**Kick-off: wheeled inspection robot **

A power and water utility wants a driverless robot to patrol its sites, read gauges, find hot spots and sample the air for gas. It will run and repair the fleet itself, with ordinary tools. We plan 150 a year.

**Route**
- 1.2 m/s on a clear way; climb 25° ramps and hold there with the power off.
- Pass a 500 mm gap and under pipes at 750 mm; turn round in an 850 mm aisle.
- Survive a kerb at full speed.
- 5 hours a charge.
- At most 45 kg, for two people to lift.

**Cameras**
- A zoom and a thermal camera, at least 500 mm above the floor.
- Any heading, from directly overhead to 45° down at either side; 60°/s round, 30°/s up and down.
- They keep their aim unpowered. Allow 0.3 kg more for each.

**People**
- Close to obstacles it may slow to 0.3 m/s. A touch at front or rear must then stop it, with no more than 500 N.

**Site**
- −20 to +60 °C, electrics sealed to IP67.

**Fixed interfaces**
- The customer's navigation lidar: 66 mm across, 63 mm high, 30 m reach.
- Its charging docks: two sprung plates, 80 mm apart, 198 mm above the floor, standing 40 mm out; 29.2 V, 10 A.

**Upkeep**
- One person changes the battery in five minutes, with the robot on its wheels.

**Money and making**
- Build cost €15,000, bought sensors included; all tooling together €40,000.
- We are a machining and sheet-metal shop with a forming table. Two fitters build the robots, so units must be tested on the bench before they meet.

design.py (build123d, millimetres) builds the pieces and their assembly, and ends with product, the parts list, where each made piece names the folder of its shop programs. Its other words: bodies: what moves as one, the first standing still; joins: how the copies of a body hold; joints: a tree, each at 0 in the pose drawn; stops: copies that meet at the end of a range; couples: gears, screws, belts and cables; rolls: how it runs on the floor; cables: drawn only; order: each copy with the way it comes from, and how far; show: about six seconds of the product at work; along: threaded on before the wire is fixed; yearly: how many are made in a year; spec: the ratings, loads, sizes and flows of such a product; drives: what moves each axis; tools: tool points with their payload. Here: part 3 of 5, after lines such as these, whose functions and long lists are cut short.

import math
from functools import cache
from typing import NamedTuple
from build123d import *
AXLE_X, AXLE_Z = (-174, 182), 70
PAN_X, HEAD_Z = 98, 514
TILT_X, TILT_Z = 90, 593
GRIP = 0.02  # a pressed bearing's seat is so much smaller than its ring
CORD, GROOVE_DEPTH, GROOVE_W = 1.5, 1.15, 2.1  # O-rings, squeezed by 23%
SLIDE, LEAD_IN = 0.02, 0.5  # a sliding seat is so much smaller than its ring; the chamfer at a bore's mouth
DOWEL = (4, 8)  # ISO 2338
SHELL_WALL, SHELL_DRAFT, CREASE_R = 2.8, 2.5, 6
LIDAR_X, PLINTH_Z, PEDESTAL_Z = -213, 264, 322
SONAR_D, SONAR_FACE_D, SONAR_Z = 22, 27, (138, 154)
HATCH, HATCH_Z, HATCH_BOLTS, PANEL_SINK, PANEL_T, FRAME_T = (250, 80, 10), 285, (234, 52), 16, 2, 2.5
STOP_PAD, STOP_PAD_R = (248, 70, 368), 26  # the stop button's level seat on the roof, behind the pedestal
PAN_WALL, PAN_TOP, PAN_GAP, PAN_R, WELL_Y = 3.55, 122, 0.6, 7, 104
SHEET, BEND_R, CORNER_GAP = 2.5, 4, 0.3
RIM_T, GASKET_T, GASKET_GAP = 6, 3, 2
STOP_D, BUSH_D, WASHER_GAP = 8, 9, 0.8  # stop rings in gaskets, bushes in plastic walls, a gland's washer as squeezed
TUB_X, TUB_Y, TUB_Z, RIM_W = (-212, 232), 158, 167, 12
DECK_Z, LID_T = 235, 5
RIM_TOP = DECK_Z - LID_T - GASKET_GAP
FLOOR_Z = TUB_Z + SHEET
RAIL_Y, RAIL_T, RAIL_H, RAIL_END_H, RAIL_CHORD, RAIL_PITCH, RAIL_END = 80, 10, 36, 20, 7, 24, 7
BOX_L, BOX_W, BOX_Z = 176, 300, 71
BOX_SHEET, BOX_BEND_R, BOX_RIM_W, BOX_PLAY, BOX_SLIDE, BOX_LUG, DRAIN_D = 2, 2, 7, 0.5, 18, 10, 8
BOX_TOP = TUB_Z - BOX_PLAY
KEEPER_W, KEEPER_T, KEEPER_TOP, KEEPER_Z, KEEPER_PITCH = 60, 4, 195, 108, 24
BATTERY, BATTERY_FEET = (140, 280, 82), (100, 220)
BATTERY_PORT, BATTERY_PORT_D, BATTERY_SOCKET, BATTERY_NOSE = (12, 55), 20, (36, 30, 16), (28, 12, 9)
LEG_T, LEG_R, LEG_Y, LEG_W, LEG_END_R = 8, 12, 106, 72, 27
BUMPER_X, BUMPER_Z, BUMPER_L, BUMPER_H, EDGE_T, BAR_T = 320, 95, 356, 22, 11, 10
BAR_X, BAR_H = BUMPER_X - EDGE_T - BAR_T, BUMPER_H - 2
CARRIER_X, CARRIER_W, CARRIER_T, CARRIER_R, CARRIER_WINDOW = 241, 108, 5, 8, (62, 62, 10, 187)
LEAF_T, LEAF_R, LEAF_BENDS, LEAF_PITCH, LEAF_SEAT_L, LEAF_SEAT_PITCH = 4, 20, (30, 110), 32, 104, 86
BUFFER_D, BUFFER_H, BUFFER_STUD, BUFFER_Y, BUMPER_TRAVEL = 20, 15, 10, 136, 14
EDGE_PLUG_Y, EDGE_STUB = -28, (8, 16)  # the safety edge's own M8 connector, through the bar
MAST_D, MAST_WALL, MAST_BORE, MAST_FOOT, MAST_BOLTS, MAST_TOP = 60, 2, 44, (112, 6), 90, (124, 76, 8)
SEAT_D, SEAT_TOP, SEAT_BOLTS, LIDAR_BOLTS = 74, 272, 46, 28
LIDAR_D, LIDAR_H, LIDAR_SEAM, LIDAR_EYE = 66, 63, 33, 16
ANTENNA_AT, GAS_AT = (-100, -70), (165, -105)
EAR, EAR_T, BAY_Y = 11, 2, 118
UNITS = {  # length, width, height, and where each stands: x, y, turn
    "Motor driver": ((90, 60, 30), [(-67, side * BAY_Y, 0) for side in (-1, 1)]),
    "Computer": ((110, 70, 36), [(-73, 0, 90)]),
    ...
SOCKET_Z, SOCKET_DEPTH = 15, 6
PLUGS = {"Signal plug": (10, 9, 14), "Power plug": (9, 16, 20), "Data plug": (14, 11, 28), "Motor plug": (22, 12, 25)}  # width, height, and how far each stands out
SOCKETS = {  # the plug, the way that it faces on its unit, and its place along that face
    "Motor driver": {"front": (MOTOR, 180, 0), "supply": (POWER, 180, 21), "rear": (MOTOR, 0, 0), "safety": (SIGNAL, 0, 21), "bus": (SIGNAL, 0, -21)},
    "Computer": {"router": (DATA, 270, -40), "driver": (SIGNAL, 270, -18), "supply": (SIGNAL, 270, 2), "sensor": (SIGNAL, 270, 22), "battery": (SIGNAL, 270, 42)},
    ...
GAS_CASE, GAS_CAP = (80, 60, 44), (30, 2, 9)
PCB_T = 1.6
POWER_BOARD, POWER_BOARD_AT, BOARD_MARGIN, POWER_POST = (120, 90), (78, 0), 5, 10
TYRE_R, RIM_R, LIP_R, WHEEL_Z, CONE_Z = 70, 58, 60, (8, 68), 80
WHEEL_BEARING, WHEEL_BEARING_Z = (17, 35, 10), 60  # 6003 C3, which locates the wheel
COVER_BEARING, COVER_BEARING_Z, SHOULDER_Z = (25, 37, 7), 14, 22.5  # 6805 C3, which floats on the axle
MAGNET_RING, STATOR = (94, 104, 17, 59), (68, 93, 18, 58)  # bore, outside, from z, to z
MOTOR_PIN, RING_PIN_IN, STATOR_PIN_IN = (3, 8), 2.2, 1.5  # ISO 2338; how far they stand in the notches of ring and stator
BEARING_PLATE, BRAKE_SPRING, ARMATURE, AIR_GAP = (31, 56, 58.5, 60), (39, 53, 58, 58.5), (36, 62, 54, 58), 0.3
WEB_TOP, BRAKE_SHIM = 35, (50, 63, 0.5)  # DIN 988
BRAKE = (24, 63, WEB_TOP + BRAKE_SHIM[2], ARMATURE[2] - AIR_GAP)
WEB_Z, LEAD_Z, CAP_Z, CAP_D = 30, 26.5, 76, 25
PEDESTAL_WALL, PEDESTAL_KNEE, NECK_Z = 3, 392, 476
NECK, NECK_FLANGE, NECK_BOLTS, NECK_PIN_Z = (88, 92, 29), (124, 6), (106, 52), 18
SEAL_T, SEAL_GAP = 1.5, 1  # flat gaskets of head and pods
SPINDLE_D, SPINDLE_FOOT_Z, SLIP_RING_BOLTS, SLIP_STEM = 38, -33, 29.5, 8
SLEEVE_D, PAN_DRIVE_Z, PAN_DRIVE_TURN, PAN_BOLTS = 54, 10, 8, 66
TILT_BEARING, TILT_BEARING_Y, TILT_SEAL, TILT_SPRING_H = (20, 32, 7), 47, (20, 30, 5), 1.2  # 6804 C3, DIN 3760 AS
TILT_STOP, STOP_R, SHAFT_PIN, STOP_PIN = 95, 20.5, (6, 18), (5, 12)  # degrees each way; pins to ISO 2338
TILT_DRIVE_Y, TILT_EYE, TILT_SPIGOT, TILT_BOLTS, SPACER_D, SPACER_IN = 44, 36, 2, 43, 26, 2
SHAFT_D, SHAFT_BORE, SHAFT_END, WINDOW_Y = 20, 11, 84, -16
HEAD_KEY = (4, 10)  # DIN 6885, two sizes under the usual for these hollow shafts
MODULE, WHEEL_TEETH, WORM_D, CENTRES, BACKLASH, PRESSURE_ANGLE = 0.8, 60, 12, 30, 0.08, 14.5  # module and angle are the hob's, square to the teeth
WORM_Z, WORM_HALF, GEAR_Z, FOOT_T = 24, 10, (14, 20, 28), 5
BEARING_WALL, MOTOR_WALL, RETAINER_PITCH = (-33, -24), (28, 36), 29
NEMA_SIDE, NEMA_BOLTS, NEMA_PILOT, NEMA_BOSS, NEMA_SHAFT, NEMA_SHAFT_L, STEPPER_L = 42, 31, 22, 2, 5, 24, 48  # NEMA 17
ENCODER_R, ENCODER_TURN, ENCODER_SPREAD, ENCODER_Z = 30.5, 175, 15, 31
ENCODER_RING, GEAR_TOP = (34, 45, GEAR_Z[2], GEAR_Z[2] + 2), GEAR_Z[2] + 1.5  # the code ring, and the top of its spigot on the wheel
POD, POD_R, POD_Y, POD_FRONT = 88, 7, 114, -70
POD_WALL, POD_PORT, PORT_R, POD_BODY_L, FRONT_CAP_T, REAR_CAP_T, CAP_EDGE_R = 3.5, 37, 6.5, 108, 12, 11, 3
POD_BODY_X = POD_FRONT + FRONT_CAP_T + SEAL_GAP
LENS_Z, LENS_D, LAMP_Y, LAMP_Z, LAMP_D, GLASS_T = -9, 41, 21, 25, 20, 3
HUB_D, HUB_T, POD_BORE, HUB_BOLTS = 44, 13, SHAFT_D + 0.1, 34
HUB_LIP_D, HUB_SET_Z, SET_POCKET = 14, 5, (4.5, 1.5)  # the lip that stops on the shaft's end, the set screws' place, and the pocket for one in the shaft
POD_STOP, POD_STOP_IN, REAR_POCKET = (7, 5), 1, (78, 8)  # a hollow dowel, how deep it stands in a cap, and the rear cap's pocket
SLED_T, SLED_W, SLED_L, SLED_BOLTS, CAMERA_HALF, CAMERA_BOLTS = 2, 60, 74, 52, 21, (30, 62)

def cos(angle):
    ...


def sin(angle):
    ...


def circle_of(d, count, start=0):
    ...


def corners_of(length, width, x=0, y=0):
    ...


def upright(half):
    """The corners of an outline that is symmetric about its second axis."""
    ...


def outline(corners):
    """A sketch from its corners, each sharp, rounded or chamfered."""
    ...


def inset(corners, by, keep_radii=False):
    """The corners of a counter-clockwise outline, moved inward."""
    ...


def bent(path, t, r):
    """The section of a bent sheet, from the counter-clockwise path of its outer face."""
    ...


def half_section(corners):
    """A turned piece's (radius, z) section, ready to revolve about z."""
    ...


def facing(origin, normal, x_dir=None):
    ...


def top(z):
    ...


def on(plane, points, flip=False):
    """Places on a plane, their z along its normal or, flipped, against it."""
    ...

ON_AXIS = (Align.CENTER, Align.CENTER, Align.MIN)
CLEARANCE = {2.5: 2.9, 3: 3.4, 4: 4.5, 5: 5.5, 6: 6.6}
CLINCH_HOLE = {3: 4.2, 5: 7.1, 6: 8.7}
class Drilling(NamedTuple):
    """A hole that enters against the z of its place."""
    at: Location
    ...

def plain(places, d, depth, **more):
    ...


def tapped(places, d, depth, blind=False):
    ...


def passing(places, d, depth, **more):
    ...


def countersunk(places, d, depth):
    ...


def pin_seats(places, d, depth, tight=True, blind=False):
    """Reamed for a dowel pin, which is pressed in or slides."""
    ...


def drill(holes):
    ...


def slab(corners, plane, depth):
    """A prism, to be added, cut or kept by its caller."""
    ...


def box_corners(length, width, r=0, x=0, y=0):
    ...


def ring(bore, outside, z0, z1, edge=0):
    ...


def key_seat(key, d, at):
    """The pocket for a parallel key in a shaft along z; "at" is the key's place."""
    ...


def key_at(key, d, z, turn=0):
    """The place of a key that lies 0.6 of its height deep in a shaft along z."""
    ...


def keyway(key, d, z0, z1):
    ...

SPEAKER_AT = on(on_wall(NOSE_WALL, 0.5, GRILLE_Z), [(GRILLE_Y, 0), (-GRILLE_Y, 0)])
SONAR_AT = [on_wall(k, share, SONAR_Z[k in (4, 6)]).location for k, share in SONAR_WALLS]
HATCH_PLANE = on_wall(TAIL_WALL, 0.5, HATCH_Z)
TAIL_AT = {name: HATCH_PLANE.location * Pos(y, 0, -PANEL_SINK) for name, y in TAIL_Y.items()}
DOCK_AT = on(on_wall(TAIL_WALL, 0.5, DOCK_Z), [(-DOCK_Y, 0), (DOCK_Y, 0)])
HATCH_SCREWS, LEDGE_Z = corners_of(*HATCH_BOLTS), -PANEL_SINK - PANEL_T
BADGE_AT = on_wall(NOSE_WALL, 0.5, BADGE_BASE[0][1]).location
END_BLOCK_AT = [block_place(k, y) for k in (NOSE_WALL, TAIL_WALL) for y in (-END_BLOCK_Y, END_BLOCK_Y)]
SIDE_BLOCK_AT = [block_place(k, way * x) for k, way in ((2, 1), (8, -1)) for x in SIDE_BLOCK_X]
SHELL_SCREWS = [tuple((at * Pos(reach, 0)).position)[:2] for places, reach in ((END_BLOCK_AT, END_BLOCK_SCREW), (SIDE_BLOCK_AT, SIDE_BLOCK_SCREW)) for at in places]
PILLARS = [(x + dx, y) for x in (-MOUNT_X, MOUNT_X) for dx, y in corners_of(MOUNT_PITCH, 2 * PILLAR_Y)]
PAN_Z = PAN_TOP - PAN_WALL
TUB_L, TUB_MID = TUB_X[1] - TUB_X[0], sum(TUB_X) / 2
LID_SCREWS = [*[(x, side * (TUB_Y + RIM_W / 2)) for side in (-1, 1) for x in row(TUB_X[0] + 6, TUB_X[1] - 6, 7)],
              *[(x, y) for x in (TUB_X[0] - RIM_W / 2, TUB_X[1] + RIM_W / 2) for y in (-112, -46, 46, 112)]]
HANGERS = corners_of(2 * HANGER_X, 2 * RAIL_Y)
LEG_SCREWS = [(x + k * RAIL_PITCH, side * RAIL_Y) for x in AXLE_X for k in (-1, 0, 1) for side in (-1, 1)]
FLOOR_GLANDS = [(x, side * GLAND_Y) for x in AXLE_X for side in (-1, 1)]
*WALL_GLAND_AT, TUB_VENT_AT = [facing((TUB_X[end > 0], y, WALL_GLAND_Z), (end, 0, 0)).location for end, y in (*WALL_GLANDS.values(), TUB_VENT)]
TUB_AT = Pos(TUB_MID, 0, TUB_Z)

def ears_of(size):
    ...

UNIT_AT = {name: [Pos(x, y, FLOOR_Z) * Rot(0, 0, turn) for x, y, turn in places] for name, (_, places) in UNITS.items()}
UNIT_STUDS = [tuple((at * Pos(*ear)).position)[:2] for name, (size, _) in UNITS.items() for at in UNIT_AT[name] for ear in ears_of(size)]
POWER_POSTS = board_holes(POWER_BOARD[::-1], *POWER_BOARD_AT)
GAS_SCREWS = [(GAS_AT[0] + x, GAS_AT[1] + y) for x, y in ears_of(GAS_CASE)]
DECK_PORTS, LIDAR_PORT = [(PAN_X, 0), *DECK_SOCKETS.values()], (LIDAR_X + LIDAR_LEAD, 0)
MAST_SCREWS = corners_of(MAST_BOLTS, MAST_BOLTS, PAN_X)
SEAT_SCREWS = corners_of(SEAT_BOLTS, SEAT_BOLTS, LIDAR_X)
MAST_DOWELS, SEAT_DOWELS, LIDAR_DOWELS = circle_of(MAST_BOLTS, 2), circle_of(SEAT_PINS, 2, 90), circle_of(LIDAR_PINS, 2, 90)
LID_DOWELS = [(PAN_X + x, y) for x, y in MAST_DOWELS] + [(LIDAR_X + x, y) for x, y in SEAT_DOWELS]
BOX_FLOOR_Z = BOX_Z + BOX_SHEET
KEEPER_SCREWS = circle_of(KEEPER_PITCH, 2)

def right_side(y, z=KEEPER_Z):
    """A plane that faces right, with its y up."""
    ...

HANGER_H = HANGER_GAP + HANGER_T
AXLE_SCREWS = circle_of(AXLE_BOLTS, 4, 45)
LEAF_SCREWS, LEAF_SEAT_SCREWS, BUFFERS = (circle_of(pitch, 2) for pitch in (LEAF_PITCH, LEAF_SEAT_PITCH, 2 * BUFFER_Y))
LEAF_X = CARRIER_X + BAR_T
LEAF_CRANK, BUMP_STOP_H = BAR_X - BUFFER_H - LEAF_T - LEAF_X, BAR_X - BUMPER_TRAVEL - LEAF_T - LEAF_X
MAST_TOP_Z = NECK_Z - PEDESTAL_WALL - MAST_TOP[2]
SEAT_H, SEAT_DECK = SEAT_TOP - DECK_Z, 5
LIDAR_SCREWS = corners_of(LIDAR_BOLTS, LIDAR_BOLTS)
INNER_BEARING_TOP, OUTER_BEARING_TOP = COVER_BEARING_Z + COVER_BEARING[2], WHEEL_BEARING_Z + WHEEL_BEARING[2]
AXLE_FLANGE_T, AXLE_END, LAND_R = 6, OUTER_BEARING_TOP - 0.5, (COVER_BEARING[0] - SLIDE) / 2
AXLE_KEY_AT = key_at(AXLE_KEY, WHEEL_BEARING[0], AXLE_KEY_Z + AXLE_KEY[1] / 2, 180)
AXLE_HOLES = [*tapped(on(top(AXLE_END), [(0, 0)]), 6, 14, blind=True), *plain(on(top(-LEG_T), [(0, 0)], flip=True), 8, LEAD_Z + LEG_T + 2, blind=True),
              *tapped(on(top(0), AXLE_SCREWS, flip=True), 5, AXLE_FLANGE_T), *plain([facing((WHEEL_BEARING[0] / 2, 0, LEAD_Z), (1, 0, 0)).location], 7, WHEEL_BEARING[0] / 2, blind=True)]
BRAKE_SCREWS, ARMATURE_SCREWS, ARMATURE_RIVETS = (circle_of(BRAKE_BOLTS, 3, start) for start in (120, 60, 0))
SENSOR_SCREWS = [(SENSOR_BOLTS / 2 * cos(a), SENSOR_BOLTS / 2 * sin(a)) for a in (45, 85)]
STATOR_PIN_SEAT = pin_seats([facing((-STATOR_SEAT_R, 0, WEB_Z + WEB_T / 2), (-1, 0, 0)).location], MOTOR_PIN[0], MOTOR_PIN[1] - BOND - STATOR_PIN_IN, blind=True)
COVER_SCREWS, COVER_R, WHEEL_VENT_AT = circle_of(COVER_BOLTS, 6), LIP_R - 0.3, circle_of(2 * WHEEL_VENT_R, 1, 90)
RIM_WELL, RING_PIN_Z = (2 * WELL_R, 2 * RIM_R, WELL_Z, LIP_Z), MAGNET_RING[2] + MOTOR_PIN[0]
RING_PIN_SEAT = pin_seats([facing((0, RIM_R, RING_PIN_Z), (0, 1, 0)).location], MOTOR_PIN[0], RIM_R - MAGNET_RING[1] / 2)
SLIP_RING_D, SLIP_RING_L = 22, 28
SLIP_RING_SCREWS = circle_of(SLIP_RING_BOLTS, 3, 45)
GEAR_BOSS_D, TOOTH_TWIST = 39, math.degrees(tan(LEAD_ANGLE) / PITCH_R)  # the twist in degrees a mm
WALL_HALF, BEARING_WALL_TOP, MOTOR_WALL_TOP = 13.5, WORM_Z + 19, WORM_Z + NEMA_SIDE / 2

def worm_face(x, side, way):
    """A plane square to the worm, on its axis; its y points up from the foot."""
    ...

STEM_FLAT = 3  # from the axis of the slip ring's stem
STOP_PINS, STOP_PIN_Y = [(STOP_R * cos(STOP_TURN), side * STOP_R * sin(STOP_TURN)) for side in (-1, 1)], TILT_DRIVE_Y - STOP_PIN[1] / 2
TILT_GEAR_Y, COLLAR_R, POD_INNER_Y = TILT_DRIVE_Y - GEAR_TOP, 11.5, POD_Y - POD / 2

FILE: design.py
JOURNAL_R, COLLAR_END = (SHAFT_D - SLIDE) / 2, TILT_SPRING_H - TILT_BEARING_Y  # bearings, worm wheel and hubs all slide on
TILT_SHAFT = [(SHAFT_BORE / 2, -SHAFT_END, -0.5), (JOURNAL_R, -SHAFT_END, -0.8), (JOURNAL_R, COLLAR_END), (COLLAR_R, COLLAR_END),
              (COLLAR_R, TILT_GEAR_Y), (JOURNAL_R, TILT_GEAR_Y), (JOURNAL_R, SHAFT_END, -0.8), (SHAFT_BORE / 2, SHAFT_END, -0.5)]
SHAFT_PIN_AT = Plane((COLLAR_R, 0, -STOP_PIN_Y - 2), (0, 0, 1), (1, 0, 0)).location
TILT_SHAFT_HOLES = pin_seats([SHAFT_PIN_AT], SHAFT_PIN[0], COLLAR_R - SHAFT_BORE / 2 + 1)
HUB_Y = POD_INNER_Y + POD_WALL
TILT_KEY_AT = [key_at(HEAD_KEY, SHAFT_D, z) for z in (TILT_GEAR_Y + 7, HUB_Y + 5.5, -HUB_Y - 5.5)]
KEY_RUN_OUT = 6  # the pods' keys are pushed in from the shaft's ends, so that no key has to pass an O-ring
TILT_KEY_SEATS = [((HEAD_KEY[0], HEAD_KEY[1] + abs(end) * KEY_RUN_OUT), Pos(0, 0, end * KEY_RUN_OUT / 2) * at) for at, end in zip(TILT_KEY_AT, (0, 1, -1))]
POD_RING_Y = POD_INNER_Y + POD_WALL / 2
SHAFT_GROOVES = [(SHAFT_D - 2 * GROOVE_DEPTH, SHAFT_D, y - GROOVE_W / 2, y + GROOVE_W / 2) for y in (-POD_RING_Y, POD_RING_Y)]
SET_POCKETS = plain([facing((-SHAFT_D / 2, 0, side * (HUB_Y + HUB_SET_Z)), (-1, 0, 0)).location for side in (-1, 1)], *SET_POCKET)
WINDOW = (30, 9)  # where the camera leads go in: length, width
WINDOW_AT = Plane((2, 0, WINDOW_Y), (0, 0, 1), (1, 0, 0)).location


@cache
def make_tilt_shaft():
    with BuildPart() as shaft:
        revolve(half_section(TILT_SHAFT), Axis.Z)
        for groove in SHAFT_GROOVES:
            revolve(half_section(ring(*groove)), Axis.Z, mode=Mode.SUBTRACT)
        add([key_seat(size, SHAFT_D, at) for size, at in TILT_KEY_SEATS], mode=Mode.SUBTRACT)
        add(key_seat(WINDOW[::-1], 2 * COLLAR_R, WINDOW_AT), mode=Mode.SUBTRACT)
        drill(TILT_SHAFT_HOLES + SET_POCKETS)
    return shaft.part


SPACER_Y = TILT_DRIVE_Y - GEAR_Z[0] - SPACER_IN
SPACER_L = TILT_BEARING_Y - SPACER_Y
TILT_SPACER = [(SHAFT_D / 2 + 0.05, 0, -0.5), (SPACER_D / 2, 0, -0.3), (SPACER_D / 2, SPACER_L, -1.3), (SHAFT_D / 2 + 0.05, SPACER_L, -0.3)]


@cache
def make_tilt_spacer():
    """Bonded in the worm wheel, it holds that in the bracket's eye until the shaft is in. A wave washer at the far bearing presses it on the near one"""
    with BuildPart() as spacer:
        revolve(half_section(TILT_SPACER), Axis.Z)
    return spacer.part


# ================================================================ Pods
HUB_SEAT = SHAFT_END - HUB_Y
POD_HUB = [(SHAFT_D / 2, 0, -0.4), (HUB_D / 2, 0, -0.4), (HUB_D / 2, HUB_T, -0.4), (HUB_LIP_D / 2, HUB_T, -0.4), (HUB_LIP_D / 2, HUB_SEAT), (SHAFT_D / 2, HUB_SEAT)]
HUB_SCREWS = circle_of(HUB_BOLTS, 4, 45)
HUB_SET_AT = [facing((side * HUB_D / 2, 0, HUB_SET_Z), (side, 0, 0)).location for side in (-1, 1)]  # into the shaft's pocket, and on the key
POD_HUB_HOLES = tapped(on(top(HUB_T), HUB_SCREWS), 4, HUB_T) + tapped(HUB_SET_AT, 4, (HUB_D - SHAFT_D) / 2 + 1)


@cache
def make_pod_hub():
    """Its lip stops on the shaft's end, which puts the pod's wall over the O-ring; only there does the set screw find its pocket, and bar the way off"""
    with BuildPart() as hub:
        revolve(half_section(POD_HUB), Axis.Z)
        add(keyway(HEAD_KEY, SHAFT_D, 0, HUB_T), mode=Mode.SUBTRACT)
        drill(POD_HUB_HOLES)
    return hub.part


# Pod body, caps and gaskets: z runs along the pod.
POD_OUTLINE, POD_SCREWS = box_corners(POD, POD, POD_R), corners_of(2 * POD_PORT, 2 * POD_PORT)
POD_ROOM = [(x * i - y * j, x * j + y * i, r) for i, j in ((1, 0), (0, 1), (-1, 0), (0, -1))
            for x, y, r in ((POD / 2 - POD_WALL, POD_PORT - PORT_R, 1.5), (POD_PORT - PORT_R, POD_PORT - PORT_R, PORT_R), (POD_PORT - PORT_R, POD / 2 - POD_WALL, 1.5))]
POD_SIDE = Plane((0, POD / 2, -POD_BODY_X), (0, 0, 1), (0, 1, 0))
POD_BODY_HOLES = countersunk(on(POD_SIDE, HUB_SCREWS), 4, POD_WALL)
STOP_SUNK, CAP_RECESS = POD_STOP[1] - SEAL_GAP - POD_STOP_IN, (POD_STOP[0] + 0.1, POD_STOP_IN)
POD_BODY_RECESSES = plain(on(top(0), POD_SCREWS, flip=True) + on(top(POD_BODY_L), POD_SCREWS), POD_STOP[0] + 0.05, STOP_SUNK)


def pod_section(port=CLEARANCE[5]):
    with BuildSketch(mode=Mode.PRIVATE) as section:
        add(outline(POD_OUTLINE))
        add(outline(POD_ROOM), mode=Mode.SUBTRACT)
        with Locations(POD_SCREWS):
            Circle(port / 2, mode=Mode.SUBTRACT)
    return section.sketch


@cache
def make_pod_body():
    with BuildPart() as body:
        extrude(pod_section(), POD_BODY_L)
        drill(plain([POD_SIDE.location], POD_BORE, POD_WALL, sink=POD_BORE + 1) + POD_BODY_HOLES + POD_BODY_RECESSES)
    return body.part


@cache
def make_pod_gasket():
    with BuildPart() as gasket:
        extrude(pod_section(POD_STOP[0]), SEAL_T)
    return gasket.part


def pod_cap(t):
    with BuildPart(mode=Mode.PRIVATE) as cap:
        extrude(outline(POD_OUTLINE), t)
        fillet(cap.faces().sort_by(Axis.Z)[-1].edges(), CAP_EDGE_R)
    return cap.part


GLASS_ROOM, GLASS_LAP = 1, 5
SLED_SCREWS = [(side * SLED_BOLTS / 2, LENS_Z) for side in (-1, 1)]
LAMPS = [(side * LAMP_Y, LAMP_Z) for side in (-1, 1)]
FRONT_CAP_HOLES = [h._replace(counterbore=CAP_RECESS) for h in tapped(on(top(0), POD_SCREWS, flip=True), 5, 8, blind=True)] + tapped(on(top(0), SLED_SCREWS, flip=True), 3, 6, blind=True)
LENS_WINDOW, LAMP_WINDOWS = [((0, LENS_Z), LENS_D)], [(p, LAMP_D) for p in LAMPS]


def front_cap(windows):
    with BuildPart(mode=Mode.PRIVATE) as cap:
        add(pod_cap(FRONT_CAP_T))
        drill([Drilling(Pos(*p, FRONT_CAP_T), d - GLASS_LAP, FRONT_CAP_T, counterbore=(d + GLASS_ROOM, GLASS_T)) for p, d in windows] + FRONT_CAP_HOLES)
    return cap.part


@cache
def make_camera_cap():
    return front_cap(LENS_WINDOW + LAMP_WINDOWS)


@cache
def make_thermal_cap():
    return front_cap(LENS_WINDOW)


REAR_SEAT = 7.5
REAR_CAP_HOLES = passing(on(top(REAR_CAP_T), POD_SCREWS), 5, REAR_CAP_T, counterbore=(9, REAR_SEAT))
REAR_CAP_RECESSES = plain(on(top(0), POD_SCREWS, flip=True), *CAP_RECESS)


@cache
def make_rear_cap():
    with BuildPart() as cap:
        add(pod_cap(REAR_CAP_T))
        drill(REAR_CAP_HOLES + REAR_CAP_RECESSES + plain([Rot(180, 0, 0)], *REAR_POCKET))
    return cap.part


@cache
def make_camera_sled():
    """Screwed by two ears to the back of the front cap; x runs back along the lens' axis"""
    floor = -CAMERA_HALF - SLED_T
    with BuildPart() as sled:
        extrude(Plane.XZ * bent([(0, 6), (0, floor), (SLED_L, floor)], SLED_T, SLED_T), SLED_W / 2, both=True)
        add(slab(box_corners(24, 2 * CAMERA_HALF + 1, 2), top(floor - 1), 40), mode=Mode.SUBTRACT)
        drill(passing(on(facing((SLED_T, 0, 0), (1, 0, 0)), [(y, 0) for y, _ in SLED_SCREWS]), 3, SLED_T) + passing(on(top(-CAMERA_HALF), [(x, 0) for x in CAMERA_BOLTS]), 3, SLED_T))
    return sled.part


# ================================================================ Standard parts
def screw_body(profile, socket, deep, head_top):
    with BuildPart(mode=Mode.PRIVATE) as screw:
        revolve(half_section(profile), Axis.Z)
        with BuildSketch(top(head_top)):
            RegularPolygon(socket / 2, 6, major_radius=False)
        extrude(amount=-deep, mode=Mode.SUBTRACT)
    return screw.part

def shank(d, length):
    return [(0, -length), (d / 2, -length, -0.12 * d)]


@cache
def cap_screw(d, length):
    head = {2.5: 4.5, 3: 5.5, 4: 7, 5: 8.5, 6: 10}[d]
    return screw_body([*shank(d, length), (d / 2, 0), (head / 2, 0), (head / 2, d, -0.1 * d), (0, d)], 0.8 * d, 0.55 * d, d)


@cache
def button_screw(d, length):
    head = {3: 5.7, 4: 7.6, 5: 9.5, 6: 10.5}[d]
    return screw_body([*shank(d, length), (d / 2, 0), (head / 2, 0), (head / 2, 0.08 * d), (0.45 * head, 0.24 * d), (0.42 * d, 0.55 * d), (0, 0.55 * d)], 0.62 * d, 0.35 * d, 0.55 * d)


@cache
def flat_screw(d, length):
    return screw_body([*shank(d, length), (d / 2, -0.62 * d), (1.12 * d, 0), (0, 0)], 0.62 * d, 0.4 * d, 0)


@cache
def set_screw(d, length):
    return screw_body([*shank(d, length), (d / 2, 0), (0, 0)], 0.5 * d, 0.5 * d, 0)


@cache
def turned(*corners):
    with BuildPart(mode=Mode.PRIVATE) as part:
        revolve(half_section(list(corners)), Axis.Z)
    return part.part


def tube(bore, outside, z0, z1, edge=0):
    return turned(*ring(bore, outside, z0, z1, edge))


@cache
def hexagon(flats, height, bore=0):
    with BuildPart(mode=Mode.PRIVATE) as part:
        with BuildSketch():
            RegularPolygon(flats / 2, 6, major_radius=False)
            if bore:
                Circle(bore / 2, mode=Mode.SUBTRACT)
        extrude(amount=height)
    return part.part


@cache
def thin_nut(flats, height, d):
    with BuildPart(mode=Mode.PRIVATE) as nut:
        add(hexagon(flats, height, d))
        add(turned((0, 0), (flats / 2, 0), (0.6 * flats, 0.08 * flats), (0.6 * flats, height - 0.08 * flats), (flats / 2, height), (0, height)), mode=Mode.INTERSECT)
    return nut.part


def inner_ring(bore, outside, width):
    """All bearings are sealed and greased for life; their balls and seals are left out"""
    return turned((bore / 2, 0, -0.3), (bore / 2 + 0.16 * (outside - bore), 0), (bore / 2 + 0.16 * (outside - bore), width), (bore / 2, width, -0.3))


def outer_ring(bore, outside, width):
    inside = bore / 2 + 0.16 * (outside - bore) + 0.25
    return turned((inside, 0), (outside / 2, 0, -0.3), (outside / 2, width, -0.3), (inside, width))


def lip_seal(shaft, outside, width):
    """Its open side, with the sprung lip, is at +z and faces the weather, so that water presses it shut; grease lies between the two lips."""
    r = shaft / 2
    return turned((r - 0.1, 0), (outside / 2, 0, -0.3), (outside / 2, width, -0.3), (outside / 2 - 1.5, width), (outside / 2 - 1.5, 1.5), (r + 1.8, 1.5), (r + 1.8, width - 0.8), (r - 0.2, width - 1.6), (r + 0.8, 1.2))


def dowel(d, length):
    return tube(0, d, 0, length, 0.1 * d)


@cache
def wave_washer(bore, outside, t, height):
    """Three waves; it is drawn a little higher than its gap."""
    def wave(d):
        return Edge.make_spline([Vector(x, y, (height - t) * (1 + cos(45 * k)) / 2) for k, (x, y) in enumerate(circle_of(d, 24))], periodic=True)

    with BuildPart(mode=Mode.PRIVATE) as washer:
        add(Solid.extrude(Face.make_surface_from_curves(wave(bore), wave(outside)), (0, 0, t)))
    return washer.part


def clinch_nut(d, body, height):
    return turned((d / 2, -0.9), (CLINCH_HOLE[d] / 2, -0.9), (CLINCH_HOLE[d] / 2, 0), (body / 2, 0), (body / 2, height), (d / 2, height))


def grommet(hole, panel):
    r, lip = hole / 2, hole / 2 + 1.2
    return turned((r - 3, -1.5, 1), (lip, -1.5, 1), (lip, 0), (r, 0), (r, panel), (lip, panel), (lip, panel + 1.5, 1), (r - 3, panel + 1.5, 1))


@cache
def seam_seal(height, t=SHEET, r=BEND_R):
    """Sealant in the corner relief of a folded tray and up the inside of its seam; the corner is at the origin."""
    bend = r + t
    section = [(0, 0, bend), (bend + 1, 0), (bend + 1, bend + 1), (0, bend + 1)]
    with BuildPart(mode=Mode.PRIVATE) as seal:
        add(slab(section, Plane.YZ, bend + 1))
        add(slab(section, Plane.XZ, -bend - 1), mode=Mode.INTERSECT)
        add(slab([(t, t), (bend, t), (t, bend)], top(bend), height - bend))
    return seal.part


@cache
def o_ring(bore):
    with BuildPart(mode=Mode.PRIVATE) as part:
        Torus((bore + CORD) / 2, CORD / 2)
    return part.part


@cache
def gland(d):
    """A cable gland; the seal in its dome is drawn shut, as it is with the cable in"""
    flats, dome, high = {12: (15, 16.8, 22), 16: (19, 21.3, 25)}[d]
    with BuildPart(mode=Mode.PRIVATE) as part:
        revolve(half_section([(0, -8), (d / 2, -8), (d / 2, 5.5), (dome / 2, 5.5), (dome / 2, high, 4), (0, high)]), Axis.Z)
        add(hexagon(flats, 3.5))
        for mouth in (-8, high):
            with Locations((0, 0, mouth)):
                Cylinder(0.29 * d, high, mode=Mode.SUBTRACT)
    return part.part


PLUG_L = 42


@cache
def connector(d):
    """A panel socket with its plug screwed on."""
    r = d / 2 + 1.5
    with BuildPart(mode=Mode.PRIVATE) as part:
        revolve(half_section([(0, -8), (d / 2, -8), (d / 2, 6), (r, 6, -0.6), (r, 19, -0.6), (r - 1, 19), (r - 1, 32), (r - 3, PLUG_L), (0, PLUG_L)]), Axis.Z)
        add(hexagon(2 * r, 3.5))
    return part.part


@cache
def axle_potting():
    """Fills the axle's bore and cross hole round the motor's leads."""
    bore, cross = AXLE_HOLES[1], AXLE_HOLES[-1]
    with BuildPart(mode=Mode.PRIVATE) as resin:
        add(tube(0, bore.d, -LEG_T, bore.depth - LEG_T))
        with Locations(cross.at):
            Cylinder(cross.d / 2, cross.depth, align=(Align.CENTER, Align.CENTER, Align.MAX))
        add(tube(0, WHEEL_BEARING[0], -LEG_T, AXLE_END), mode=Mode.INTERSECT)
    return resin.part


@cache
def parallel_key(width, length):
    with BuildPart(mode=Mode.PRIVATE) as key:
        with BuildSketch():
            SlotOverall(length - 0.1, width)
        extrude(amount=width)
    return key.part


def pillar_holes(d, length, stud):
    return tapped([Pos(0, 0, length)], d, 2.5 * d) + tapped([] if stud else [Rot(180, 0, 0)], d, 2.5 * d)


@cache
def pillar(d, flats, length, stud=0):
    with BuildPart(mode=Mode.PRIVATE) as part:
        add(hexagon(flats, length))
        if stud:
            add(tube(0, d, -stud, 0))
        drill(pillar_holes(d, length, stud))
    return part.part


def blocks(*boxes):
    """A body of boxes, each (length, width, height, x, y, z of its underside)."""
    with BuildPart(mode=Mode.PRIVATE) as part:
        for length, width, height, *at in boxes:
            with Locations(tuple(at)):
                Box(length, width, height, align=ON_AXIS)
    return part.part


def socket_at(name, socket):
    """On its unit; z points outward and y up."""
    _, turn, along = SOCKETS[name][socket]
    return Rot(0, 0, turn) * facing((UNITS[name][0][turn % 180 > 0] / 2, along, SOCKET_Z), (1, 0, 0)).location


def plug_nose(kind, grip=0):
    """Two cut corners key it."""
    width, height, _ = PLUGS[kind]
    return slab(inset(upright([(width / 2, -height / 2), (width / 2, height / 2, -1.5)]), 1 - grip / 2, keep_radii=True), top(0), -SOCKET_DEPTH)


@cache
def plug(kind):
    width, height, out = PLUGS[kind]
    with BuildPart(mode=Mode.PRIVATE) as body:
        extrude(outline(box_corners(width, height, 1)), out)
        add(plug_nose(kind, GRIP))
    return body.part


@cache
def case(size, fins=0, name=None):
    """A unit in a case with two fixing ears, cooling fins on top and the sockets of its name."""
    length, width, height = size
    with BuildPart(mode=Mode.PRIVATE) as unit:
        extrude(outline(box_corners(length, width, 3)), height)
        extrude(outline(box_corners(length + 2 * EAR, min(width - 8, 30), 3)), EAR_T)
        drill(passing(on(top(EAR_T), ears_of(size)), 3, EAR_T))
        if fins:
            with Locations(top(height)), GridLocations(length / (fins + 1), 0, fins, 1):
                Box(length / (fins + 1) / 2, width, 10, mode=Mode.SUBTRACT)
        for socket, (kind, *_) in SOCKETS.get(name, {}).items():
            add(socket_at(name, socket) * plug_nose(kind), mode=Mode.SUBTRACT)
    return unit.part


def tub_unit(name, fins=0):
    return case(UNITS[name][0], fins, name)


@cache
def gas_module():
    """The cap over its cells faces the tail's opening."""
    d, proud, y = GAS_CAP
    with BuildPart() as module:
        add(case(GAS_CASE))
        add(facing((GAS_CASE[0] / 2, y, GAS_CASE[2] / 2), (1, 0, 0)).location * turned((0, 0), (d / 2, 0), (d / 2, proud, -1), (0, proud)))
    return module.part


BATTERY_HOLES = tapped(on(top(0), corners_of(*BATTERY_FEET), flip=True), 5, 10)


@cache
def battery():
    """Its plug points right and floats by 1 mm; a trough in its top takes the tub's socket while the box is lifted and slid home."""
    (x, y), (width, length, height) = BATTERY_PORT, BATTERY_SOCKET
    face = right_side(y - length / 2 - BOX_PLAY, TUB_Z - WASHER_GAP - height / 2 - BOX_FLOOR_Z)
    trough = length + BOX_SLIDE + 4
    with BuildPart() as pack:
        extrude(outline(box_corners(*BATTERY[:2], 8)), BATTERY[2])
        fillet(pack.faces().sort_by(Axis.Z)[-1].edges(), 4)
        add(blocks((width + 8, trough, height, x, face.origin.Y + trough / 2, face.origin.Z - height / 2 - 2)), mode=Mode.SUBTRACT)
        add(slab(box_corners(width, height - 2, 2, -x), face, -length))
        add(slab(box_corners(*BATTERY_NOSE[::2], 3, -x), face, BATTERY_NOSE[1]))
        chamfer(pack.faces().sort_by_distance(face.from_local_coords((-x, 0, BATTERY_NOSE[1])))[0].edges(), 2)
        drill(BATTERY_HOLES)
    return pack.part


@cache
def battery_socket():
    """Hangs under the tub's floor on its stud; z points down."""
    width, length, height = BATTERY_SOCKET
    with BuildPart() as socket:
        extrude(outline(box_corners(width, length, 2)), height)
        add(tube(0, BATTERY_PORT_D, -9, 0))
        add(slab(box_corners(*BATTERY_NOSE[::2], 3), right_side(length / 2, height / 2), -BATTERY_NOSE[1]), mode=Mode.SUBTRACT)
    return socket.part


EDGE_PLUG = (11, 18, 16)  # diameter, height, and the length of its boot


@cache
def edge_plug():
    d, height, boot = EDGE_PLUG
    with BuildPart() as body:
        add([tube(0, d, 0, height, 0.6), facing((0, 0, height - d / 2), (-1, 0, 0)).location * tube(0, d - 3, 0, boot, 0.6)])
        add(tube(0, EDGE_STUB[0], 0, EDGE_STUB[1] - BAR_T + 1), mode=Mode.SUBTRACT)
    return body.part


def pin_notch(x, deep, z0, z1):
    return blocks((2 * deep + 0.6, MOTOR_PIN[0] + 0.1, z1 - z0, x, 0, z0))


@cache
def stator():
    bore, outside, z0, z1 = STATOR
    with BuildPart() as core:
        add(tube(bore, outside, z0, z1, 0.3))
        with PolarLocations(outside / 2, 27):
            Box(3, 2, 200, mode=Mode.SUBTRACT)
        with Locations((0, 0, (z0 + z1) / 2)), PolarLocations(40.5, 27, 180 / 27):
            Box(9, 6, z1 - z0 + 7)
        add(pin_notch(-bore / 2, STATOR_PIN_IN, z0, z1), mode=Mode.SUBTRACT)
    return core.part


@cache
def magnet_ring():
    bore, outside, z0, z1 = MAGNET_RING
    with BuildPart() as rotor:
        add(tube(bore, outside, z0, z1, 0.3))
        with PolarLocations(bore / 2, 30):
            Box(5, 1.2, 200, mode=Mode.SUBTRACT)
        add(Rot(0, 0, 90) * pin_notch(outside / 2, RING_PIN_IN, z0, RING_PIN_Z + MOTOR_PIN[0] / 2 + 0.3), mode=Mode.SUBTRACT)
    return rotor.part


BRAKE_HOLES = tapped(on(top(BRAKE[2]), BRAKE_SCREWS, flip=True), 3, 7)


@cache
def brake_magnet():
    with BuildPart() as magnet:
        add(tube(*BRAKE, 0.4))
        drill(BRAKE_HOLES)
    return magnet.part


@cache
def brake_armature():
    """Hangs on its spring by three rivets and nothing else: the screws' heads stand free in its holes, so that the magnet draws it across the air gap."""
    with BuildPart() as armature:
        add(tube(*ARMATURE))
        drill(plain(on(top(ARMATURE[3]), ARMATURE_SCREWS), 7.5, ARMATURE[3] - ARMATURE[2]))
        with Locations(ARMATURE_RIVETS):
            add(turned((0, BRAKE_SPRING[2]), (1.5, BRAKE_SPRING[2]), (1.5, BRAKE_SPRING[3]), (2.5, BRAKE_SPRING[3]), (2.5, BRAKE_SPRING[3] + 1, -0.4), (0, BRAKE_SPRING[3] + 1)))
    return armature.part


@cache
def brake_spring():
    """The diaphragm that the three screws clamp to the drum; between them it bends by the air gap, and it carries the torque."""
    t = BRAKE_SPRING[3] - BRAKE_SPRING[2]
    with BuildPart() as spring:
        add(tube(*BRAKE_SPRING))
        drill(plain(on(top(BRAKE_SPRING[3]), ARMATURE_SCREWS), 3.1, t) + plain(on(top(BRAKE_SPRING[3]), ARMATURE_RIVETS), 3, t))
    return spring.part


@cache
def wheel_sensor():
    with BuildPart() as board:
        revolve(Rot(0, 0, 30) * half_section(ring(32, 61, WEB_Z - PCB_T, WEB_Z)), Axis.Z, 70)
        add(Rot(0, 0, 65) * blocks((5, 6, WEB_Z - PCB_T - INNER_BEARING_TOP - 0.5, 24, 0, INNER_BEARING_TOP + 0.5)))
        drill(passing(on(top(WEB_Z), SENSOR_SCREWS), 3, PCB_T))
    return board.part


STEPPER_HOLES = tapped(on(top(0), corners_of(NEMA_BOLTS, NEMA_BOLTS)), 3, 5)


@cache
def stepper():
    with BuildPart() as motor:
        extrude(outline(box_corners(NEMA_SIDE, NEMA_SIDE, -4)), -STEPPER_L)
        extrude(top(-9) * outline(box_corners(NEMA_SIDE + 2, NEMA_SIDE + 2)), 18 - STEPPER_L, mode=Mode.SUBTRACT)
        extrude(top(-9) * outline(box_corners(NEMA_SIDE, NEMA_SIDE, -6.5)), 18 - STEPPER_L)
        add(tube(0, NEMA_PILOT - 0.05, 0, NEMA_BOSS))
        drill(STEPPER_HOLES + plain([Pos(0, 0, NEMA_BOSS)], NEMA_SHAFT + 0.1, STEPPER_L - 2))
    return motor.part


@cache
def stepper_shaft():
    with BuildPart() as shaft:
        add(tube(0, NEMA_SHAFT - 0.01, 5 - STEPPER_L, NEMA_SHAFT_L, 0.3))
        add(blocks((2, NEMA_SHAFT, 15, 3, 0, NEMA_SHAFT_L - 15)), mode=Mode.SUBTRACT)
    return shaft.part


@cache
def encoder_reader():
    ears = [(ENCODER_R * cos(a), ENCODER_R * sin(a)) for a in (-ENCODER_SPREAD, ENCODER_SPREAD)]
    with BuildPart() as board:
        with BuildSketch():
            Circle(23)
            add(outline(box_corners(18, 24, 3, x=24)))
            Circle(ENCODER_RING[0] / 2, mode=Mode.SUBTRACT)
        extrude(amount=PCB_T)
        add(blocks((4, 8, 2, 21, 0, PCB_T)))
        drill(passing(on(top(PCB_T), ears), 3, PCB_T))
    return board.part


@cache
def lock_nut():
    with BuildPart() as nut:
        add(turned((SHAFT_D / 2, 0), (13.5, 0), (16, 1.5), (16, 6), (SHAFT_D / 2, 6)))
        with PolarLocations(16, 4):
            Box(4, 4, 20, mode=Mode.SUBTRACT)
    return nut.part


STEM_TOP, RING_PLUG_L = PAN_DRIVE_Z + MOTOR_WALL_TOP + SLED_T + 1.5, 32


@cache
def slip_ring():
    """Its flange is turned down to pass the neck and is bedded in sealant; below it hangs the head's plug"""
    with BuildPart() as capsule:
        add(turned((0, -RING_PLUG_L), (7.5, -RING_PLUG_L, -1), (7.5, -2.5), (17.5, -2.5), (17.5, 0), (SLIP_RING_D / 2, 0), (SLIP_RING_D / 2, SLIP_RING_L), (SLIP_STEM / 2 + 0.05, SLIP_RING_L), (SLIP_STEM / 2 + 0.05, 24), (8.05, 24), (8.05, 4), (0, 4)))
        drill(passing(on(top(0), SLIP_RING_SCREWS), 2.5, 2.5))
    return capsule.part


@cache
def slip_ring_rotor():
    with BuildPart() as rotor:
        add([tube(0, 16, SPINDLE_FOOT_Z + 4.1, SPINDLE_FOOT_Z + 23.9), tube(0, SLIP_STEM, SPINDLE_FOOT_Z + 20, STEM_TOP)])
        add(blocks((2, SLIP_STEM, 9, STEM_FLAT + 1, 0, STEM_TOP - 9)), mode=Mode.SUBTRACT)
    return rotor.part


LIDAR_HOLES = tapped(on(top(0), LIDAR_SCREWS, flip=True), 3, 7)


@cache
def lidar():
    r = LIDAR_D / 2
    with BuildPart() as unit:
        with BuildSketch(Plane.YZ.offset(-r + 3)):
            with Locations((0, LIDAR_H - 14)):
                RectangleRounded(26, 28, 11)
        extrude(amount=24)
        fillet(unit.edges().filter_by(Plane.YZ), 4)
        revolve(half_section([(0, 0), (r, 0), (r - 1, LIDAR_SEAM, -0.6), (r - 3, LIDAR_SEAM), (r - 3, LIDAR_SEAM + 1), (r - 2, LIDAR_SEAM + 1), (r - 3.5, LIDAR_H - 3, 9), (0, LIDAR_H - 3)]), Axis.Z)
        drill(plain([facing((-r, 0, LIDAR_H - 14), (-1, 0, 0)).location], LIDAR_EYE, 5))
        drill(LIDAR_HOLES + plain(on(top(0), LIDAR_DOWELS, flip=True), DOWEL[0] + SLIDE, 5))
    return unit.part


CAMERA_HOLES = tapped(on(top(-CAMERA_HALF), [(x, 0) for x in CAMERA_BOLTS], flip=True), 3, 5)


@cache
def camera(lens, length):
    """A lens barrel and its block behind; x runs back from the front cap."""
    with BuildPart(mode=Mode.PRIVATE) as unit:
        with BuildSketch(Plane.YZ.offset(-6)):
            Circle(lens / 2)
        extrude(amount=30)
        add(slab(box_corners(2 * CAMERA_HALF - 2, 2 * CAMERA_HALF, 3), Plane.YZ.offset(22), length - 22))
        drill(CAMERA_HOLES)
    return unit.part


def panel_thread(d, length, x=0):
    return [{"male": True, "d": d, "pitch": 1, "from": [x, 0, 0], "to": [x, 0, -length]}]


def nut_thread(d, height, pitch=1):
    return [{"male": False, "d": d, "pitch": pitch, "from": [0, 0, 0], "to": [0, 0, height]}]


def panel_unit(d, behind, *front):
    """A fitting with a threaded barrel behind the panel and the given profile before it."""
    return turned((0, -behind), (d / 2, -behind, -0.6), (d / 2, 0), *front)


SONAR = (SONAR_D - 0.3, 20, (SONAR_FACE_D / 2, 0), (SONAR_FACE_D / 2, 3, 2.5), (0, 3))
STOP_BUTTON = (22, 44, (15, 0), (15, 4), (10, 4), (10, 11), (19, 11), (19, 20, 6), (0, 20))
MAIN_SWITCH = (22, 40, (15, 0), (15, 4, -1), (8, 4), (8, 16, -2), (0, 16))
PUSH_BUTTON = (22, 30, (15, 0), (15, 4, -1), (11, 4), (11, 6, -0.6), (0, 6))
DOCK_CONTACT = (11.7, 12, (15, 0), (15, 2, -0.8), (0, 2))
SMALL_VENT = (6, 5, (5, 0), (5, 4, -1), (0, 4))
CHARGE_SOCKET = (19.7, 24, (13, 0), (13, 11, -1.5), (0, 11))
GAS_INLET = (11.7, 16, (9, 0), (9, 12, -1.5), (0, 12))
BUFFER = (6, BUFFER_STUD, (BUFFER_D / 2, 0), (BUFFER_D / 2, BUFFER_H), (3, BUFFER_H), (3, BUFFER_H / 2), (0, BUFFER_H / 2))
BUMP_STOP = (6, 12, (BUFFER_D / 2, 0), (BUFFER_D / 2, BUMP_STOP_H, 3), (0, BUMP_STOP_H))
HUB_CAP = (*ring(0, CAP_D + 0.2, 0, CONE_Z - CAP_Z, 0.6)[:3], (5, CONE_Z - CAP_Z), (4, CONE_Z - CAP_Z - 1), (0, CONE_Z - CAP_Z - 1))
SPEAKER = ((20, 0), (23, 0), (23, -4), (20, -4), (12, -12), (12, -19), (0, -19), (0, -6), (7, -6))
ANTENNA = ((0, -10), (6, -10), (6, 0), (24, 0), (24, 15, 8), (0, 15))


# ================================================================ Where everything stands
HEAD = Pos(PAN_X, 0, HEAD_Z)
WHEELS = [Plane((x, side * LEG_Y, AXLE_Z), (1, 0, 0), (0, side, 0)).location for x in AXLE_X for side in (-1, 1)]
WHEEL_NAMES = ["front left", "front right", "rear left", "rear right"]
ENDS = [Rot(0, 0, 180), Pos()]
BARS = [end * facing((BAR_X, 0, BUMPER_Z), (1, 0, 0)).location for end in ENDS]
DRIVES = [(HEAD * Pos(0, 0, PAN_DRIVE_Z) * Rot(0, 0, PAN_DRIVE_TURN), -1), (Plane((TILT_X, TILT_DRIVE_Y, TILT_Z), (1, 0, 0), (0, -1, 0)).location, 1)]
GEARS = [HEAD * Pos(0, 0, PAN_DRIVE_Z), DRIVES[1][0]]
WORM_TURNS = [90 * (side + 1) + side * WHEEL_TEETH * (TOOTH_TWIST * (WORM_Z - GEAR_Z[1]) - turn - 90 * side) for (_, side), turn in zip(DRIVES, (PAN_DRIVE_TURN, 0))]  # thread and teeth in mesh
WORMS = [at * worm_face(0, side, 1).location * Rot(0, 0, turn) for (at, side), turn in zip(DRIVES, WORM_TURNS)]
STEPPERS = [at * worm_face(MOTOR_WALL[1], side, -1).location for at, side in DRIVES]
RETAINERS = [at * worm_face(BEARING_WALL[0], side, -1).location for at, side in DRIVES]
SIDES = [Plane((TILT_X, 0, TILT_Z), (1, 0, 0), (0, side, 0)).location for side in (-1, 1)]
HUBS = [at * Pos(0, 0, HUB_Y) for at in SIDES]
PODS = [Plane((TILT_X + POD_BODY_X, side * POD_Y, TILT_Z), (0, 0, side), (1, 0, 0)).location for side in (-1, 1)]
FRONT_CAPS = [Plane((TILT_X + POD_FRONT + FRONT_CAP_T, side * POD_Y, TILT_Z), (0, -1, 0), (-1, 0, 0)).location for side in (-1, 1)]
REAR_CAPS = [at * Pos(0, 0, POD_BODY_L + SEAL_GAP) for at in PODS]
SLEDS = [Pos(at.position) * Pos(0, 0, LENS_Z) for at in FRONT_CAPS]
FLIP, HERE = Rot(180, 0, 0), [Pos()]


def lifted(places, z):
    return [at * Pos(0, 0, z) for at in places]


def each(frames, places):
    return [frame * at for frame in frames for at in places]


def box_corner_places(length, width, z, x=0):
    return [Pos(*corner, z) * Rot(0, 0, 90 * k) for k, corner in enumerate(corners_of(length, width, x))]


def level(z, points, flip=False):
    return on(top(z), points, flip)


PLUGGED = {kind: [(f"{name}-{k + 1}", at * socket_at(name, socket)) for name, sockets in SOCKETS.items() for k, at in enumerate(UNIT_AT[name]) for socket in sockets if sockets[socket][0] == kind] for kind in PLUGS}
TUB_PORTS, WASHER_SINK = [*level(TUB_Z, FLOOR_GLANDS, True), *WALL_GLAND_AT, TUB_VENT_AT], (WASHER_GAP - 1) / 2
AT = {  # soft seals are drawn as cut, and reach into what squeezes them
    "Shell": HERE, "Belly pan": HERE, "Left light strip": HERE, "Right light strip": HERE, "Left LED tape": HERE, "Right LED tape": HERE, "Badge panel": [BADGE_AT],
    "End block": END_BLOCK_AT, "Side block": SIDE_BLOCK_AT, "Block insert": level(PAN_TOP, SHELL_SCREWS, True), "Shell screw": level(PAN_Z, SHELL_SCREWS, True),
    "Loudspeaker": lifted(SPEAKER_AT, -SHELL_WALL), "Ultrasonic sensor": SONAR_AT, "Sensor nut": each(lifted(SONAR_AT, -SHELL_WALL), [FLIP]),
    "Tail frame": [HATCH_PLANE.location], "Panel insert": on(HATCH_PLANE.offset(LEDGE_Z), HATCH_SCREWS), "Tail panel": [HATCH_PLANE.offset(LEDGE_Z).location], "Panel screw": on(HATCH_PLANE.offset(-PANEL_SINK), HATCH_SCREWS),
    "Stop button": [Pos(STOP_PAD)], "Stop nut": [Pos(STOP_PAD) * Pos(0, 0, -SHELL_WALL) * FLIP],
    "Main switch": [TAIL_AT["switch"]], "Reset button": [TAIL_AT["reset"]], "Release button": [TAIL_AT["release"]], "Charging socket": [TAIL_AT["socket"]], "Gas inlet": [TAIL_AT["inlet"]],
    **{nut: each(lifted([TAIL_AT[name] for name in names], -PANEL_T), [FLIP]) for nut, names in (("Switch nut", ("switch", "reset", "release")), ("Socket nut", ["socket"]), ("Inlet nut", ["inlet"]))},
    "Dock contact": DOCK_AT, "Dock nut": each(lifted(DOCK_AT, -SHELL_WALL), [FLIP]),
    "Pedestal": [Pos(PAN_X, 0, NECK_Z)], "Pedestal bush": level(NECK_Z - PEDESTAL_WALL, corners_of(*NECK_BOLTS, PAN_X)),
    "Tub": [TUB_AT], "Tub rim": [Pos(0, 0, RIM_TOP - RIM_T)], "Lid gasket": [Pos(0, 0, RIM_TOP)], "Deck lid": [Pos(0, 0, DECK_Z - LID_T)], "Lid screw": level(DECK_Z, LID_SCREWS),
    "Lid stop": level(RIM_TOP, LID_SCREWS), "Chassis rail": [Pos(0, side * RAIL_Y + RAIL_T / 2, FLOOR_Z) * Rot(90, 0, 0) for side in (-1, 1)],
    "Battery box": [Pos(0, 0, BOX_Z)], "Battery box rim": [Pos(0, 0, BOX_TOP - RIM_T)], "Box hanger": level(TUB_Z, HANGERS, True), "Hanger screw": level(TUB_Z - HANGER_H, HANGERS, True),
    "Box keeper": [right_side(TUB_Y).location], "Box post": on(right_side(BOX_W / 2 - BOX_SHEET), KEEPER_SCREWS), "Box screw": on(right_side(TUB_Y + KEEPER_T), KEEPER_SCREWS),
    "Tub seam": box_corner_places(TUB_L, 2 * TUB_Y, TUB_Z, TUB_MID), "Box seam": box_corner_places(BOX_L, BOX_W, BOX_Z), "Lid grommet": level(DECK_Z - LID_T, [LIDAR_PORT]),
    "Battery": [Pos(0, 0, BOX_FLOOR_Z)], "Battery screw": level(BOX_Z, corners_of(*BATTERY_FEET), True),
    "Battery socket": level(TUB_Z - WASHER_GAP, [BATTERY_PORT], True), "Battery washer": level(TUB_Z - WASHER_SINK, [BATTERY_PORT], True), "Battery nut": level(FLOOR_Z, [BATTERY_PORT]),
    "Axle bracket": [Pos(x, 0, AXLE_Z) for x in AXLE_X], "Bracket screw": level(TUB_Z - LEG_T, LEG_SCREWS, True), "Pan pillar": level(PAN_TOP, PILLARS), "Pillar screw": level(FLOOR_Z, PILLARS),
    "Bumper carrier": lifted(ENDS, PAN_Z), "Carrier screw": level(PAN_Z - CARRIER_T, PILLARS, True), "Pan bush": level(PAN_Z, PILLARS),
    "Leaf seat": lifted(BARS, CARRIER_X - BAR_X), "Leaf seat screw": each(BARS, level(CARRIER_X - CARRIER_T - BAR_X, LEAF_SEAT_SCREWS, True)),

    "Leaf spring": each(ENDS, [Pos(LEAF_X, 0, BUMPER_Z)]), "Leaf screw": each(BARS, level(LEAF_X + LEAF_T - BAR_X, LEAF_SCREWS)), "Bump stop": lifted(BARS, LEAF_X + LEAF_T - BAR_X),
    "Buffer": each(BARS, level(0, BUFFERS, True)), "Buffer screw": each(BARS, level(-BUFFER_H - LEAF_T, BUFFERS, True)),
    "Bumper bar": BARS, "Safety edge": lifted(BARS, BAR_T), "Edge plug": each(BARS, level(0, [(EDGE_PLUG_Y, 0)], True)),
    "Tub washer": lifted(TUB_PORTS, WASHER_SINK), "Wheel socket": lifted(TUB_PORTS[:4], WASHER_GAP), "Lidar socket": lifted(WALL_GLAND_AT[:1], WASHER_GAP), "Tub gland": lifted(WALL_GLAND_AT[1:], WASHER_GAP),
    "Tub vent": lifted([TUB_VENT_AT], WASHER_GAP),
    "Gland nut": level(FLOOR_Z, FLOOR_GLANDS) + each(lifted([*WALL_GLAND_AT, TUB_VENT_AT], -SHEET), [FLIP]),
    "Deck washer": level(DECK_Z + WASHER_SINK, DECK_PORTS), "Deck gland": level(DECK_Z + WASHER_GAP, DECK_PORTS[:1]), "Deck socket": level(DECK_Z + WASHER_GAP, DECK_PORTS[1:]),
    "Small deck washer": level(DECK_Z + WASHER_SINK, [ANTENNA_AT]), "Antenna": level(DECK_Z + WASHER_GAP, [ANTENNA_AT]),
    "Dowel pin": level(DECK_Z - DOWEL[1] / 2, LID_DOWELS) + each([Pos(LIDAR_X, 0)], level(SEAT_TOP - DOWEL[1] / 2, LIDAR_DOWELS)),
    "Gas module": level(DECK_Z, [GAS_AT]), "Gas screw": level(DECK_Z + EAR_T, GAS_SCREWS),
    "Mast foot": [Pos(PAN_X, 0, DECK_Z)], "Mast tube": [Pos(PAN_X, 0, DECK_Z + MAST_FOOT[1])], "Mast top": [Pos(PAN_X, 0, MAST_TOP_Z)],
    "Mast nut": level(DECK_Z - LID_T, MAST_SCREWS, True), "Mast screw": level(DECK_Z + MAST_FOOT[1], MAST_SCREWS),
    "Lidar seat": [Pos(LIDAR_X, 0, DECK_Z)], "Seat screw": level(DECK_Z - LID_T, SEAT_SCREWS, True),
    "Lidar": [Pos(LIDAR_X, 0, SEAT_TOP)], "Lidar screw": each([Pos(LIDAR_X, 0)], level(SEAT_TOP - SEAT_DECK, LIDAR_SCREWS, True)),
    **UNIT_AT, "Unit stud": level(TUB_Z, UNIT_STUDS), "Unit nut": level(FLOOR_Z + EAR_T, UNIT_STUDS), **{kind: [at for _, at in places] for kind, places in PLUGGED.items()},
    "Power board post": level(TUB_Z, POWER_POSTS), "Power board": [Pos(*POWER_BOARD_AT, TUB_Z + POWER_POST) * Rot(0, 0, -90)], "Power board screw": level(TUB_Z + POWER_POST + PCB_T, POWER_POSTS),
    # wheels
    **{name: WHEELS for name in ("Axle", "Axle potting", "Stator carrier", "Stator", "Brake magnet", "Brake armature", "Brake spring", "Wheel sensor", "Sensor ring", "Inner cover", "Wheel drum", "Magnet ring", "Tyre")},
    "Axle screw": each(WHEELS, level(-LEG_T, AXLE_SCREWS, True)), "Axle key": each(WHEELS, [AXLE_KEY_AT]), "Axle spacer": lifted(WHEELS, WEB_TOP), "Wheel seal": each(lifted(WHEELS, COVER_BEARING_Z - 0.5), [FLIP]),
    **{f"{name} bearing {side}": lifted(WHEELS, z) for name, z in (("Wheel", WHEEL_BEARING_Z), ("Cover", COVER_BEARING_Z)) for side in ("inner", "outer")},
    "Brake shim": lifted(WHEELS, WEB_TOP), "Stator pin": each(WHEELS, [h.at * Pos(0, 0, -h.depth) for h in STATOR_PIN_SEAT]), "Ring pin": each(WHEELS, [h.at * Pos(0, 0, -h.depth - RING_PIN_IN) for h in RING_PIN_SEAT]),
    "Bearing plate": lifted(WHEELS, BEARING_PLATE[2]), "Wheel vent": each(WHEELS, level(WHEEL_Z[0], WHEEL_VENT_AT, True)),
    "Brake screw": each(WHEELS, level(WEB_Z, BRAKE_SCREWS, True)), "Armature screw": each(WHEELS, level(BRAKE_SPRING[2], ARMATURE_SCREWS, True)), "Sensor screw": each(WHEELS, level(WEB_Z - PCB_T, SENSOR_SCREWS, True)),
